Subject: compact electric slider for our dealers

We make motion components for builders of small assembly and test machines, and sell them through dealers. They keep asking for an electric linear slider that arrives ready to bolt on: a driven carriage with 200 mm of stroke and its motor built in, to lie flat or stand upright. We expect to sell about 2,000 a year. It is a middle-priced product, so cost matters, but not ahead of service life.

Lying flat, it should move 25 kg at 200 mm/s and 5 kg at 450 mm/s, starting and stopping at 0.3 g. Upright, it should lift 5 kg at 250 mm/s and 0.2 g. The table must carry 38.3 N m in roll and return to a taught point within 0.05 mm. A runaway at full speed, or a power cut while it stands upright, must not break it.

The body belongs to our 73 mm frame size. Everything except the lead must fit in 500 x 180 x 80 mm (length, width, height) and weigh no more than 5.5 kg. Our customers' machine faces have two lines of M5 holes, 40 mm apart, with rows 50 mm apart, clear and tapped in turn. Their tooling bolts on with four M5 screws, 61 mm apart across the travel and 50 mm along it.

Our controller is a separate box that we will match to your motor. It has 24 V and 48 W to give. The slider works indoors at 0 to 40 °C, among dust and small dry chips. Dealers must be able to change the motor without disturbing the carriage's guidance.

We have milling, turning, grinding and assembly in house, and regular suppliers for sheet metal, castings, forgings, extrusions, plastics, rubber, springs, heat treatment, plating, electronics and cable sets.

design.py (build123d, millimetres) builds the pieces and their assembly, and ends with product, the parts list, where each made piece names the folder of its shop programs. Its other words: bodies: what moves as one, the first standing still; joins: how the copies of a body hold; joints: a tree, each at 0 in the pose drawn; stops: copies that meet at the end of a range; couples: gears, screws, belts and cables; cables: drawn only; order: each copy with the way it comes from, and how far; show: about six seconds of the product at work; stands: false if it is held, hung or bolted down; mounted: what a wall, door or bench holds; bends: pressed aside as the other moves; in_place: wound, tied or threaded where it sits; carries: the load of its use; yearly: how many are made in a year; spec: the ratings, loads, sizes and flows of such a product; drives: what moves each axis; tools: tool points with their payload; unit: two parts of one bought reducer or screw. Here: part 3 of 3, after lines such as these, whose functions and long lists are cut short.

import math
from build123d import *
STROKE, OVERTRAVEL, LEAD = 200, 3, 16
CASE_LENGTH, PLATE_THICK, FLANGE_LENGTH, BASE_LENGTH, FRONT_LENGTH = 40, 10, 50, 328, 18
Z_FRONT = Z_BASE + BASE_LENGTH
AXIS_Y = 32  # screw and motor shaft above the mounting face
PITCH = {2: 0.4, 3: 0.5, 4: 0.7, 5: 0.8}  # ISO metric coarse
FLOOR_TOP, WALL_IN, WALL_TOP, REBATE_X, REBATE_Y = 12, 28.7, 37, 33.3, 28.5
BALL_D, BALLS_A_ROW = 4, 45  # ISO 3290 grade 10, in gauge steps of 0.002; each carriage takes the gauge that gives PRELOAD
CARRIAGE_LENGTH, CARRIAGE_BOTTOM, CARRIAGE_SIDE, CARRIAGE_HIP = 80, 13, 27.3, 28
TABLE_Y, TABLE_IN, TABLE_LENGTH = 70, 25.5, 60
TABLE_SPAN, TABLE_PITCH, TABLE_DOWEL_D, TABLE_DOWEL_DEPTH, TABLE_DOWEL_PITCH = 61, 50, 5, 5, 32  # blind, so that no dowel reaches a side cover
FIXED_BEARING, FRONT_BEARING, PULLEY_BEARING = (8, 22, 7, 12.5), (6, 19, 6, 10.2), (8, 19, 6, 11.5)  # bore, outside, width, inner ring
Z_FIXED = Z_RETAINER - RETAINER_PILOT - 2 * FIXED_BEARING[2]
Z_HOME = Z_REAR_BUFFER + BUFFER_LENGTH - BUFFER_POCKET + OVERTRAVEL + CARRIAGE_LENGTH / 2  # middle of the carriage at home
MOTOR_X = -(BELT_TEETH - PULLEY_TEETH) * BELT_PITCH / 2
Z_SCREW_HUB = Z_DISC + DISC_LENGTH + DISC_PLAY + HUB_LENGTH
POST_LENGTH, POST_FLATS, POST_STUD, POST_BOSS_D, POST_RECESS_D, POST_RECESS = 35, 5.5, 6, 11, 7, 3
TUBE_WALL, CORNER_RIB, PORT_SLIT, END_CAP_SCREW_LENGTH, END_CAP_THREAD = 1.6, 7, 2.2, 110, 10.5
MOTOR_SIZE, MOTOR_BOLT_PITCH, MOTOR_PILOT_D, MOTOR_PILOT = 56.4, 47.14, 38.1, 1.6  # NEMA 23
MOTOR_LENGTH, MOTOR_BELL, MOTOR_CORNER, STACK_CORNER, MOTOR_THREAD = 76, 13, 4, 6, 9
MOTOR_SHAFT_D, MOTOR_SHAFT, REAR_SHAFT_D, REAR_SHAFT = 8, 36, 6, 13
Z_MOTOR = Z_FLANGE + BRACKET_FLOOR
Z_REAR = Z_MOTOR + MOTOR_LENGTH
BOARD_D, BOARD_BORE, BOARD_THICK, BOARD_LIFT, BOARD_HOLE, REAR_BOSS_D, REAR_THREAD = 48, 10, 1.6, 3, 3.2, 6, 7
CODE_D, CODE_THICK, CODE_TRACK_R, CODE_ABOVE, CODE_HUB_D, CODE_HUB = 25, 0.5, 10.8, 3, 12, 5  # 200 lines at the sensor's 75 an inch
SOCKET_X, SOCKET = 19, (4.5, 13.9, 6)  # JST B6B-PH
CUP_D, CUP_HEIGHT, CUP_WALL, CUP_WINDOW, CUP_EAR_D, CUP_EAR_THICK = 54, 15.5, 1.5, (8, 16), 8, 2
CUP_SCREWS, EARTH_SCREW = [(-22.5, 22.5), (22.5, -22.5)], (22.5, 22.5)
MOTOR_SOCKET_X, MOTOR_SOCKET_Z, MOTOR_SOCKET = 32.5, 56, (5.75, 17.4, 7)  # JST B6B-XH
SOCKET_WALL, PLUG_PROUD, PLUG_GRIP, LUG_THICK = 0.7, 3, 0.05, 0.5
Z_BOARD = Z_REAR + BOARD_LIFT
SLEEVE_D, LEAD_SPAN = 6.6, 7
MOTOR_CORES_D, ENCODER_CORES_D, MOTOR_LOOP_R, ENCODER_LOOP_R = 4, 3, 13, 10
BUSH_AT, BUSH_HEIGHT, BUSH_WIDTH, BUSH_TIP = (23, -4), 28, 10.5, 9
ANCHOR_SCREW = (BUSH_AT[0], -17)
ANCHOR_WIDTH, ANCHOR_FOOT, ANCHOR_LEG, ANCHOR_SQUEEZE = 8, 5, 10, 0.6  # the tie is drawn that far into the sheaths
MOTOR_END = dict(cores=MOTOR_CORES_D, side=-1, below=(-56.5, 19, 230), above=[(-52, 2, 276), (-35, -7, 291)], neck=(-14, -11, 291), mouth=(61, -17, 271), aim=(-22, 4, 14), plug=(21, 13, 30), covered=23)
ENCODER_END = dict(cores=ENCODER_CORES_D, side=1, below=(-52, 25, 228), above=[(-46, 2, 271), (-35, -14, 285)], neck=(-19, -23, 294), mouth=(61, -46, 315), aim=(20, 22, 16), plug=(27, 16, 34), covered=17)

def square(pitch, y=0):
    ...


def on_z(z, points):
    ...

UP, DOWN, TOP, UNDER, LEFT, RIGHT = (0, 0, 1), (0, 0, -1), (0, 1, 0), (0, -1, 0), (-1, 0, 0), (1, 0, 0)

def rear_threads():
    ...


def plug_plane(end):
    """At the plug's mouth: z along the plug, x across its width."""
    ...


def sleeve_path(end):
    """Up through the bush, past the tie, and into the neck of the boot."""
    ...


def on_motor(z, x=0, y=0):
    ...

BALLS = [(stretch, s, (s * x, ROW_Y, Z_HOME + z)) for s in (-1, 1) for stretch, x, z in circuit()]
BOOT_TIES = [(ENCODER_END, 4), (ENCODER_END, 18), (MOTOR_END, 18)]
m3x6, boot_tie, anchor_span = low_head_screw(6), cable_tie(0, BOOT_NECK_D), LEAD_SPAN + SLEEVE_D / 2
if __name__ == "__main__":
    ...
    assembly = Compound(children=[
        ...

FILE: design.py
        *[Pos(end["neck"]) * Plane((x, 0, 0), x_dir=TOP, z_dir=RIGHT).location * Rot(0, 0, -50) * boot_tie for end, x in BOOT_TIES],  # Boot tie
    ])


# ---------------------------------------------------------------- the product
def copies(name, *numbers):
    """One number n gives copies 1 to n; two give that run."""
    first, last = (1, *numbers)[-2:]
    return [f"{name}-{k}" for k in range(first, last + 1)]


def put(names, way, travel):
    return {"put": [names] if isinstance(names, str) else names, "from": list(way), "travel": travel}


def balls(stretch, way, travel, sides=(-1, 1)):
    """The steps that load one stretch of the circuits on those sides, a ball a side at a time, the furthest first."""
    row = sorted((k for k in range(BALLS_A_ROW) if BALLS[k][0] == stretch), key=lambda k: BALLS[k][2][2] * way[2])
    return [put([f"Guide ball-{k + 1 + BALLS_A_ROW * (side > 0)}" for side in sides], way, travel) for k in row]


def turnarounds(stretch, first, way):
    """The steps for one end of the carriage: each cap is filled with its balls, closed with its return guide, and screwed on."""
    back, steps = [-v for v in way], []
    for k, side in ((first, -1), (first + 1, 1)):
        filling = [{"put": [f"Turnaround cap-{k}"]}, *balls(stretch, back, 12, [side]), put(f"Return guide-{k}", back, 10)]
        steps += [{"group": f"turnaround {k}", "steps": filling}, put(f"@turnaround {k}", way, 12)]
    return steps + [put(copies("Turnaround screw", 2 * first - 1, 2 * first + 2), way, 15)]


def thread(m, start, end, male=False, pitch=None):
    return {"male": male, "d": m, "pitch": pitch or PITCH[m], "from": list(start), "to": list(end)}


def made(folder, material, finish, **more):
    return {"folder": folder, "material": material, "finish": finish, **more}


def bought(name, material, finish, grams, **more):
    return {"bought": name, "material": material, "finish": finish, "grams": grams, **more}


def way_points(*points):
    return [["frame", list(at), list(Vector(way).normalized())] for at, way in points]


def along(path, steps):
    return [(path @ (k / steps), path % (k / steps)) for k in range(steps + 1)]


def motor_loop():
    """Slack for lifting the motor cover: one upright turn between the motor and the cover's wall."""
    lead = MOTOR_CORES_D + 0.5
    centre = Vector(WINDING_PLUG_TOP.X + lead / 2, WINDING_PLUG_TOP.Y + MOTOR_LOOP_R, Z_REAR + 9)
    turn = Plane(centre, x_dir=UNDER, z_dir=LEFT) * Edge.make_helix(lead, lead, MOTOR_LOOP_R)
    return [(WINDING_PLUG_TOP, UP), *along(turn, 16)]


def encoder_loop():
    """Slack for lifting the motor cover: one flat turn above the encoder cover."""
    start, end = BOARD_PLUG_TOP, sleeve_path(ENCODER_END) @ 0
    z, reach = (start.Z + end.Z) / 2, CUP_D / 3
    corners = [start, (start.X, start.Y, z), (MOTOR_X - reach, AXIS_Y + reach, z), (MOTOR_X - reach, AXIS_Y - reach, z), (end.X, end.Y, z), end]
    return along(FilletPolyline(*corners, radius=ENCODER_LOOP_R).wire(), 40)[:-1]


def branch(end, loop):
    """The cores of one branch: from its plug in the motor cover, round its loop, through its sleeve and boot, to its plug outside."""
    plug = plug_plane(end).offset(-end["plug"][2])
    return {"d": end["cores"], "finish": "black rubber", "through": way_points(*loop, *along(sleeve_path(end), 36), (plug.origin, plug.z_dir))}


EXTRUDED, MACHINED, CAST, TRACK_STEEL, ACETAL = "aluminium 6063-T6", "aluminium 6061-T6", "aluminium A380", "bearing steel 100Cr6", "acetal (POM)"
MOTOR = "hybrid stepper motor NEMA 23, 56.4 x 76, 24 V, 2 A a phase, 1.0 N m, M4 tapped flange, 8 x 36 flatted shaft and 6 mm rear shaft"
BALL_SCREW = "rolled ball screw 12 x 16 C10 with flanged nut and machined ends"
ANGULAR = "angular contact ball bearing 708, 8 x 22 x 7, matched pair"
BOARD_PLUG_TOP = Vector(MOTOR_X + SOCKET_X, AXIS_Y, Z_BOARD + BOARD_THICK + SOCKET[2] + PLUG_PROUD)
WINDING_PLUG_TOP = Vector(MOTOR_X + MOTOR_SOCKET_X, AXIS_Y + BUSH_AT[1] - LEAD_SPAN / 2, Z_MOTOR + MOTOR_SOCKET_Z + MOTOR_SOCKET[2] + PLUG_PROUD)
EARTH_TOP = (on_motor(Z_REAR, *EARTH_SCREW) * Rot(0, 0, -45) * Pos(5.5, 0, 6)).position

product = {
    "name": "Electric slider with folded-back motor, 73 mm frame, 200 mm stroke",
    "yearly": 2000,
    "pieces": {
        "Base": made("base", EXTRUDED, "aluminium"),
        "Base rail": made("base_rail", TRACK_STEEL, "steel"),
        "Carriage": made("carriage", EXTRUDED, "aluminium"),
        "Carriage rail": made("carriage_rail", TRACK_STEEL, "steel"),
        "Turnaround cap": made("turnaround_cap", ACETAL, "black plastic"),
        "Return guide": made("return_guide", ACETAL, "black plastic"),
        "Flange": made("flange", EXTRUDED, "aluminium"),
        "Retainer": made("retainer", MACHINED, "aluminium"),
        "Collar": made("collar", "steel C45", "blackened steel"),
        "Buffer": made("buffer", "TPU", "#c8862a plastic"),
        "Front cover": made("front_cover", CAST, "#9a9c94 paint"),
        "Side cover": made("side_cover", EXTRUDED, "aluminium"),
        "Dust strip": made("dust_strip", "stainless steel 430", "stainless steel", flexible=True),
        "Strip clamp": made("strip_clamp", "stainless steel 304", "stainless steel"),
        "Strip guide": made("strip_guide", ACETAL, "white plastic"),
        "Strip pad": made("strip_pad", ACETAL, "white plastic"),
        "Pad spring": made("pad_spring", "stainless steel 304", "stainless steel"),
        "Carriage cover": made("carriage_cover", "ABS", "#8c8e8a plastic"),
        "Belt plate": made("belt_plate", MACHINED, "aluminium"),
        "Pulley housing": made("pulley_housing", MACHINED, "aluminium"),
        "Pulley cap": made("pulley_cap", MACHINED, "aluminium"),
        "Pulley shaft": made("pulley_shaft", "steel C45", "blackened steel"),
        "Driven pulley": made("driven_pulley", MACHINED, "aluminium", set=True),
        "Motor pulley": made("motor_pulley", MACHINED, "aluminium", set=True),
        "Pulley rim": made("pulley_rim", "aluminium 5052-H32", "aluminium"),
        "Coupling hub": made("coupling_hub", MACHINED, "aluminium"),
        "Coupling disc": made("coupling_disc", ACETAL, "black plastic"),
        "Pulley cover": made("pulley_cover", CAST, "#bdbcb6 paint"),
        "Motor bracket": made("motor_bracket", MACHINED, "aluminium"),
        "Motor cover": made("motor_cover", EXTRUDED, "aluminium"),
        "Motor cap": made("motor_cap", "aluminium 5052-H32", "aluminium"),
        "Encoder board": made("encoder_board", "FR4", "green plastic"),
        "Encoder cover": made("encoder_cover", "ABS", "black plastic"),
        "Ball screw": bought(BALL_SCREW, "steel", "steel", 281, threads=[thread(8, (0, 0, Z_SCREW_HUB), (0, 0, Z_FIXED - 1), male=True, pitch=1)]),
        "Ball nut": bought(BALL_SCREW, "steel", "steel", 120),
        "Motor stator": bought(MOTOR, "steel", "black paint", 540, threads=[thread(4, at, (*at[:2], MOTOR_THREAD)) for at in on_z(0, square(MOTOR_BOLT_PITCH))]
                               + [thread(3, at, (*at[:2], at[2] - REAR_THREAD)) for at in rear_threads()]),
        "Motor winding": bought(MOTOR, "copper", "copper", 160),
        "Motor rotor": bought(MOTOR, "steel", "steel", 300),
        "Fixed bearing inner": bought(ANGULAR, "steel", "steel", 4),
        "Fixed bearing outer": bought(ANGULAR, "steel", "steel", 8),
        "Front bearing inner": {"bought": "BEARING 626"},
        "Front bearing outer": {"bought": "BEARING 626"},
        "Pulley bearing inner": {"bought": "BEARING 698"},
        "Pulley bearing outer": {"bought": "BEARING 698"},
        "Guide ball": {"bought": f"BALL {BALL_D}"},
        "Belt": bought("toothed belt 150 S3M 255, polyurethane", "TPU", "black rubber", 8),
        "Magnet strip": bought("rubber magnet strip 3 x 1.5", "rubber", "black rubber", 5),
        "Code disc": bought("reflective encoder code disc, 200 lines, on a 6 mm hub", "aluminium", "chrome", 2,
                            threads=[thread(3, (CODE_HUB_D / 2, 0, CODE_THICK + CODE_HUB / 2), (REAR_SHAFT_D / 2, 0, CODE_THICK + CODE_HUB / 2))]),
        "Encoder socket": bought("header JST B6B-PH, 6 way, 2 A", "PA6", "white plastic", 0.4),
        "Board plug": bought("plug JST PHR-6, 6 way, 2 A", "PA6", "white plastic", 0.4),
        "Winding plug": bought("plug JST XHP-6, 6 way, 3 A", "PA6", "white plastic", 0.8),
        "Encoder plug": bought("keyed cable plug, 18 way, 3 A", "PA6", "#f1eedd plastic", 8),
        "Motor plug": bought("keyed cable plug, 6 way, 5 A", "PA6", "#f1eedd plastic", 5),
        "Encoder boot": bought("soft connector boot for an 18 way plug", "rubber", "black rubber", 5),
        "Motor boot": bought("soft connector boot for a 6 way plug", "rubber", "black rubber", 5),
        "Encoder sleeve": bought("sheath of the shielded encoder cable, 6.6 mm, extruded on its cores", "rubber", "black rubber", 6),
        "Motor sleeve": bought("sheath of the motor cable, 6.6 mm, extruded on its cores", "rubber", "black rubber", 5),
        "Lead bush": bought("strain relief grommet for two 6.6 mm leads", "rubber", "black rubber", 3),
        "Bundle tie": bought("cable tie 2.5 x 100", "PA6", "white plastic", 0.2),
        "Anchor tie": bought("cable tie 2.5 x 100, 80 N", "PA6", "white plastic", 0.2),
        "Tie anchor": bought("right-angle cable tie anchor with M3 insert", "PA6", "white plastic", 0.8, threads=[thread(3, (*ANCHOR_SCREW, 0), (*ANCHOR_SCREW, -ANCHOR_FOOT))]),
        "Boot tie": bought("cable tie 2.5 x 60", "PA6", "white plastic", 0.2),
        "Earth lug": bought("ring terminal M3", "copper", "zinc steel", 0.4),
        "Cover post": bought("hexagon spacer M3 x 35, male and female", "steel", "zinc steel", 7,
                             threads=[thread(3, (0, 0, 0), (0, 0, -POST_STUD), male=True), thread(3, (0, 0, POST_LENGTH), (0, 0, POST_LENGTH - POST_STUD))]),
        "Locknut": {"bought": "ISO10511 M8x1"},
        "Pulley key": bought("parallel key DIN 6885 A 3 x 3 x 12", "steel", "steel", 0.8),
        "Dowel": {"bought": "ISO2338 3x10"},
        "Turnaround screw": {"bought": "ISO4762 M2x8"},
        "Nut screw": {"bought": "ISO4762 M4x14"},
        "Flange screw": {"bought": "ISO4762 M4x55"},
        "Retainer screw": {"bought": "ISO4762 M3x10"},
        "Front screw": {"bought": "ISO4762 M4x20", "finish": "zinc steel"},
        "Plate screw": {"bought": "ISO4762 M4x14"},
        "Housing bolt": {"bought": "ISO4762 M3x35"},
        "Pulley cap screw": {"bought": "ISO4762 M3x10"},
        "Tension bolt": {"bought": "ISO4762 M4x20"},
        "Tension washer": {"bought": "ISO7089 M4"},
        "Motor screw": {"bought": "ISO10642 M4x10"},
        "Motor cap screw": bought("extra-long motor through screw M3 x 110, domed head with hexagon socket", "steel", "zinc steel", 6,
                                  threads=[thread(3, (0, 0, 20 - END_CAP_SCREW_LENGTH), (0, 0, -END_CAP_SCREW_LENGTH), male=True)]),
        "Carriage cover screw": {"bought": "ISO10642 M3x8", "finish": "zinc steel"},
        "Set screw": {"bought": "ISO4026 M4x5"},
        "Disc screw": {"bought": "ISO4026 M3x3"},
        **{name: {"bought": "ISO7380 M3x6", "finish": "zinc steel"} for name in ("Side screw", "Clamp screw", "Guide screw", "Pulley cover screw", "Encoder screw", "Anchor screw")},
    },
    "bodies": {
        "frame": ["Base-1"],
        "carriage": ["Carriage-1", "Ball nut-1", "Carriage cover-1", *copies("Carriage rail", 2), *copies("Turnaround cap", 4), *copies("Return guide", 4), *copies("Turnaround screw", 8),
                     *copies("Guide ball", len(BALLS)), *copies("Nut screw", 4), *copies("Strip guide", 2), *copies("Guide screw", 2), *copies("Strip pad", 2), *copies("Pad spring", 4),
                     *copies("Carriage cover screw", 4)],
        "screw": ["Ball screw-1", "Collar-1", "Locknut-1", "Front bearing inner-1", "Coupling disc-1", "Pulley shaft-1", "Pulley key-1", "Driven pulley-1", *copies("Fixed bearing inner", 2),
                  *copies("Coupling hub", 2), *copies("Pulley bearing inner", 2), *copies("Pulley rim", 2), *copies("Set screw", 2)],
        "rotor": ["Motor rotor-1", "Motor pulley-1", "Code disc-1", "Disc screw-1", *copies("Pulley rim", 3, 4), *copies("Set screw", 3, 4)],
    },

    "joins": [
        # The rails are held by their press fit and by a stop at each end; the retaining compound only seals the fit against fretting
        *[[rail, "Base-1", "glue"] for rail in copies("Base rail", 2)],
        *[[rail, "Carriage-1", "glue"] for rail in copies("Carriage rail", 2)],
        *[[magnet, cover, "glue"] for magnet, cover in zip(copies("Magnet strip", 2), copies("Side cover", 2))],
        *[[dowel, block, "press"] for dowel, block in zip(copies("Dowel", 6), ["Base-1"] * 2 + ["Flange-1"] * 2 + ["Base-1"] * 2)],
        *[[part, "Pulley shaft-1", "press"] for part in (*copies("Pulley bearing inner", 2), "Driven pulley-1")],
        ["Buffer-1", "Retainer-1", "glue"], ["Buffer-2", "Front cover-1", "glue"],
        *[[wheel, rim, "stake"] for wheel, rim in zip(["Driven pulley-1"] * 2 + ["Motor pulley-1"] * 2, copies("Pulley rim", 4))],
        ["Encoder socket-1", "Encoder board-1", "solder"],
        ["Board plug-1", "Encoder socket-1", "press"], ["Winding plug-1", "Motor stator-1", "press"],
        ["Lead bush-1", "Motor cap-1", "snap"],
        *[[f"{lead} sleeve-1", grip, "press"] for lead in ("Encoder", "Motor") for grip in ("Lead bush-1", f"{lead} boot-1")],
        # Each outer plug hangs on its crimped contacts, and its boot only hoods it
        ["Encoder boot-1", "Encoder plug-1", "press"], ["Motor boot-1", "Motor plug-1", "press"],
        *[[tie, f"{lead} sleeve-1", "tie"] for tie in ("Bundle tie-1", "Anchor tie-1") for lead in ("Encoder", "Motor")], ["Anchor tie-1", "Tie anchor-1", "tie"],
        ["Boot tie-1", "Encoder boot-1", "tie"], ["Boot tie-2", "Encoder boot-1", "tie"], ["Boot tie-3", "Motor boot-1", "tie"],
    ],
    "joints": [
        {"name": "travel", "type": "slide", "on": "frame", "moves": "carriage", "at": [0, AXIS_Y, Z_HOME], "axis": UP, "range": [-OVERTRAVEL, STROKE + OVERTRAVEL]},
        {"name": "screw", "type": "hinge", "on": "frame", "moves": "screw", "at": [0, AXIS_Y, Z_FIXED + FIXED_BEARING[2]], "axis": UP},
        {"name": "rotor", "type": "hinge", "on": "frame", "moves": "rotor", "at": [MOTOR_X, AXIS_Y, Z_MOTOR], "axis": UP},
    ],
    "stops": [
        {"joint": "travel", "at": -OVERTRAVEL, "between": ["Carriage-1", "Buffer-1"]},
        {"joint": "travel", "at": STROKE + OVERTRAVEL, "between": ["Ball nut-1", "Buffer-2"]},
    ],
    "couples": [
        {"follows": "screw", "drive": "travel", "ratio": -360 / LEAD, "between": ["Ball screw-1", "Ball nut-1"], "unit": True},
        {"follows": "rotor", "drive": "screw", "between": ["Motor pulley-1", "Driven pulley-1"], "belt": "Belt-1"},
    ],
    "bends": [["Dust strip-1", other] for other in (*copies("Strip guide", 2), *copies("Strip pad", 2), "Carriage-1", "Carriage cover-1")],
    # 0.45 N m running and 0.85 N m at a crawl, through the 1:1 belt and the 16 mm lead at 86%. As with every stepper, thrust and speed
    # aren't had at once: 150 N to 160 mm/s, 110 N at 240, 68 N at 400 and 50 N at 533, which is 27 W at most. The controller's limits:
    #   flat, at 0.3 g: 25 kg to 240 mm/s, 11 kg to 400, 5 kg to 533; upright, at 0.2 g: 5 kg to 290 mm/s, 3 kg to 400.
    "drives": [{"joint": "travel", "by": ["Motor stator-1", "Motor rotor-1"], "rated": 150, "peak": 290, "speed": 533, "brake": False}],
    "tools": [{"on": "Carriage-1", "at": [0, TABLE_Y, Z_HOME], "payload_kg": 5}],
    "carries": [{"on": ["Carriage-1"], "newtons": 245, "way": UNDER}],  # 25 kg on the table when it is mounted flat
    # Supply rails, both from the controller, which has a cabinet of its own with the fuse, the driver and the stop circuit:
    #   24 V, 2 A a phase: driver, Motor plug (A, /A, B, /B, two commons), motor branch, Winding plug, motor. The stop button cuts this rail.
    #   Its six cores are AWG 22 (0.33 mm2, 1.3 across, 3 A), the largest that the XH contacts take, and make a bundle of 4 mm.
    #   5 V, 0.1 A: Encoder plug (5 V, 0 V, A, /A, B, /B, shield), encoder branch, Board plug, Encoder board with its sensor and line driver.
    "cables": [
        branch(MOTOR_END, motor_loop()),
        branch(ENCODER_END, encoder_loop()),
        {"d": 1.2, "finish": "green plastic", "through": way_points((EARTH_TOP, UP), (EARTH_TOP + (-1, -2, 12), UP), (BOARD_PLUG_TOP + (4, 10.5, 11), (-0.6, -1, 0)), (BOARD_PLUG_TOP + (0, 5.5, 0), DOWN))},
    ],
    # Set screws and the screws on the carriage have a locking patch
    "order": [
        {"put": ["Base-1"]},
        *[{"put": [f"Base rail-{k}"], "path": [[10 * way, 0, 0], [0, WALL_TOP, 0]]} for k, way in ((1, 1), (2, -1))],
        # The carriage is filled between two short loading rails, which keep the balls in its tracks, and is pushed off them into the base
        {"group": "carriage", "steps": [
            {"put": ["Carriage-1"]},
            put("Carriage rail-1", LEFT, 15), put("Carriage rail-2", RIGHT, 15),
            put(copies("Strip guide", 2), TOP, 15), put(copies("Guide screw", 2), TOP, 20),
            *turnarounds("rear turn", 1, DOWN),
            *balls("return", UP, CARRIAGE_LENGTH + 5), *balls("track", UP, CARRIAGE_LENGTH + 5),
            *turnarounds("front turn", 3, UP)]},
        put("@carriage", UP, BASE_LENGTH),
        put(copies("Dowel", 2), DOWN, 10), put(copies("Dowel", 5, 6), UP, 10),
        {"group": "flange", "steps": [
            {"put": ["Flange-1"]},
            put(["Fixed bearing inner-1", "Fixed bearing outer-1"], UP, 20), put(["Fixed bearing inner-2", "Fixed bearing outer-2"], UP, 15),
            put("Retainer-1", UP, 10), put(copies("Retainer screw", 4), UP, 15), put("Buffer-1", UP, 10), put(copies("Dowel", 3, 4), DOWN, 10)]},
        put("@flange", DOWN, 55), put(copies("Flange screw", 4), DOWN, 65),
        # A spanner holds the screw by the flats at its front end while the locknut is tightened
        put(["Ball screw-1", "Ball nut-1"], UP, BASE_LENGTH + 45), put("Collar-1", DOWN, 45), put("Locknut-1", DOWN, 40),
        # The nut's screws face the open front end. They are locked with the carriage there, and the screw held by a setting plate on the dowels
        put(copies("Nut screw", 4), UP, 20), put("Coupling hub-2", DOWN, 30), put("Set screw-2", TOP, 35),
        {"group": "front", "steps": [{"put": ["Front cover-1"]}, put(["Front bearing inner-1", "Front bearing outer-1"], DOWN, 15), put("Buffer-2", DOWN, 10)]},
        put("@front", UP, 30), put(copies("Front screw", 4), UP, 25),
        *[step for k, way in ((1, LEFT), (2, RIGHT)) for step in (
            {"group": f"side {k}", "steps": [{"put": [f"Side cover-{k}"]}, put(f"Magnet strip-{k}", TOP, 5)]},
            put(f"@side {k}", way, 25), put(copies("Side screw", 2 * k - 1, 2 * k), way, 10))],
        put("Belt plate-1", DOWN, 10), put(copies("Plate screw", 4), DOWN, 20), put(copies("Cover post", 4), DOWN, 10), put("Coupling disc-1", DOWN, 65),
        {"group": "driven pulley", "steps": [{"put": ["Driven pulley-1"]}, put("Pulley rim-1", DOWN, 5), put("Pulley rim-2", UP, 5)]},
        {"group": "pulley shaft", "steps": [
            {"put": ["Pulley shaft-1"]},
            put("Pulley key-1", RIGHT, 5), put("@driven pulley", DOWN, 30),
            put(["Pulley bearing inner-1", "Pulley bearing outer-1"], UP, 25), put(["Pulley bearing inner-2", "Pulley bearing outer-2"], DOWN, 10)]},
        {"group": "pulley assembly", "steps": [
            {"put": ["Pulley housing-1"]},
            put("@pulley shaft", DOWN, 50), put("Coupling hub-1", UP, 12), put("Set screw-1", RIGHT, 25)]},
        put("@pulley assembly", DOWN, 60), put(copies("Housing bolt", 4), DOWN, 45),
        {"group": "motor pulley", "steps": [{"put": ["Motor pulley-1"]}, put("Pulley rim-3", DOWN, 5), put("Pulley rim-4", UP, 15)]},
        {"group": "board", "steps": [{"put": ["Encoder board-1"]}, put("Encoder socket-1", UP, 5)]},
        # The tie under the bush squeezes both cables onto the anchor, which takes a pull on the lead into the cap
        {"group": "lead", "steps": [
            {"put": ["Motor cap-1"]}, put("Lead bush-1", UP, 8), put("Tie anchor-1", DOWN, 10), put("Anchor screw-1", UP, 10),
            *[{"put": [f"{lead} {part}-1"], "in_place": "threaded"} for part in ("sleeve", "boot") for lead in ("Encoder", "Motor")],
            put("Encoder plug-1", plug_plane(ENCODER_END).z_dir, 25), put("Motor plug-1", plug_plane(MOTOR_END).z_dir, 30),
            {"put": ["Anchor tie-1", "Bundle tie-1", *copies("Boot tie", 3)], "in_place": "tied"}]},
        {"group": "motor unit", "steps": [
            {"put": ["Motor bracket-1"]},
            put(["Motor stator-1", "Motor winding-1", "Motor rotor-1"], UP, 60), put(copies("Motor screw", 4), DOWN, 15),
            put("@motor pulley", DOWN, 30), put("Set screw-3", TOP, 30), put("Set screw-4", LEFT, 40),
            put("@board", UP, 15), put(copies("Encoder screw", 2), UP, 15), put("Code disc-1", UP, 10), put("Disc screw-1", TOP, 30),
            put("Encoder cover-1", UP, 20), put("Earth lug-1", UP, 20), put(copies("Encoder screw", 3, 5), UP, 25),
            put("Board plug-1", UP, 15), put("Winding plug-1", UP, 40),
            put("Motor cover-1", UP, 85), put("@lead", UP, 15), put(copies("Motor cap screw", 4), UP, END_CAP_SCREW_LENGTH + 2)]},
        # The belt passes over the rims before any bolt is in, with the motor pushed 6.5 toward the body
        put("@motor unit", UP, 435), {"put": ["Belt-1"], "in_place": "wound"},
        # Two loose bolts then hold the motor, slid inward, so that the belt is slack and the cap finds its bearing unloaded
        put(copies("Tension washer", 2), DOWN, 40), put(copies("Tension bolt", 2), DOWN, 60),
        put("Pulley cap-1", DOWN, 15), put(copies("Pulley cap screw", 4), DOWN, 15),
        # Only then a gauge on a cord round the bracket pulls the motor out with 78 N, and all four bolts are locked
        put(copies("Tension washer", 3, 4), DOWN, 40), put(copies("Tension bolt", 3, 4), DOWN, 60),
        put("Pulley cover-1", DOWN, 40), put(copies("Pulley cover screw", 4), DOWN, 10),
        put("Dust strip-1", TOP, 15), put(copies("Strip clamp", 2), TOP, 12), put(copies("Clamp screw", 4), TOP, 15),
        put(copies("Strip pad", 2), TOP, 12), put(copies("Pad spring", 4), TOP, 10), put("Carriage cover-1", TOP, 12), put(copies("Carriage cover screw", 4), TOP, 10),
    ],
    "show": [
        {"move": {"travel": STROKE}, "seconds": 1.5}, {"move": {"travel": STROKE * 0.6}, "seconds": 0.8}, {"move": {"travel": STROKE * 0.3}, "seconds": 0.8},
        {"move": {"travel": STROKE * 0.9}, "seconds": 1.2}, {"move": {"travel": 0}, "seconds": 1.7},
    ],
    "stands": False,
    "mounted": ["Base-1"],  # in use it is bolted to a machine's face
    "spec": {
        "grams": 4700, "size": [None, None, Z_FRONT + FRONT_LENGTH], "volts": 24, "watts": 48,
        "mates": [["Motor bracket-1", "NEMA 23"]],
        "loads": [{"on": "Carriage-1", "newtons": 245, "way": UNDER, "at": [0, TABLE_Y, Z_HOME]},
                  {"on": "Carriage-1", "newtons": 628, "way": UNDER, "at": [TABLE_SPAN / 2, TABLE_Y, Z_HOME]}],  # one side's share of the rated 38.3 N m in roll
    },
}
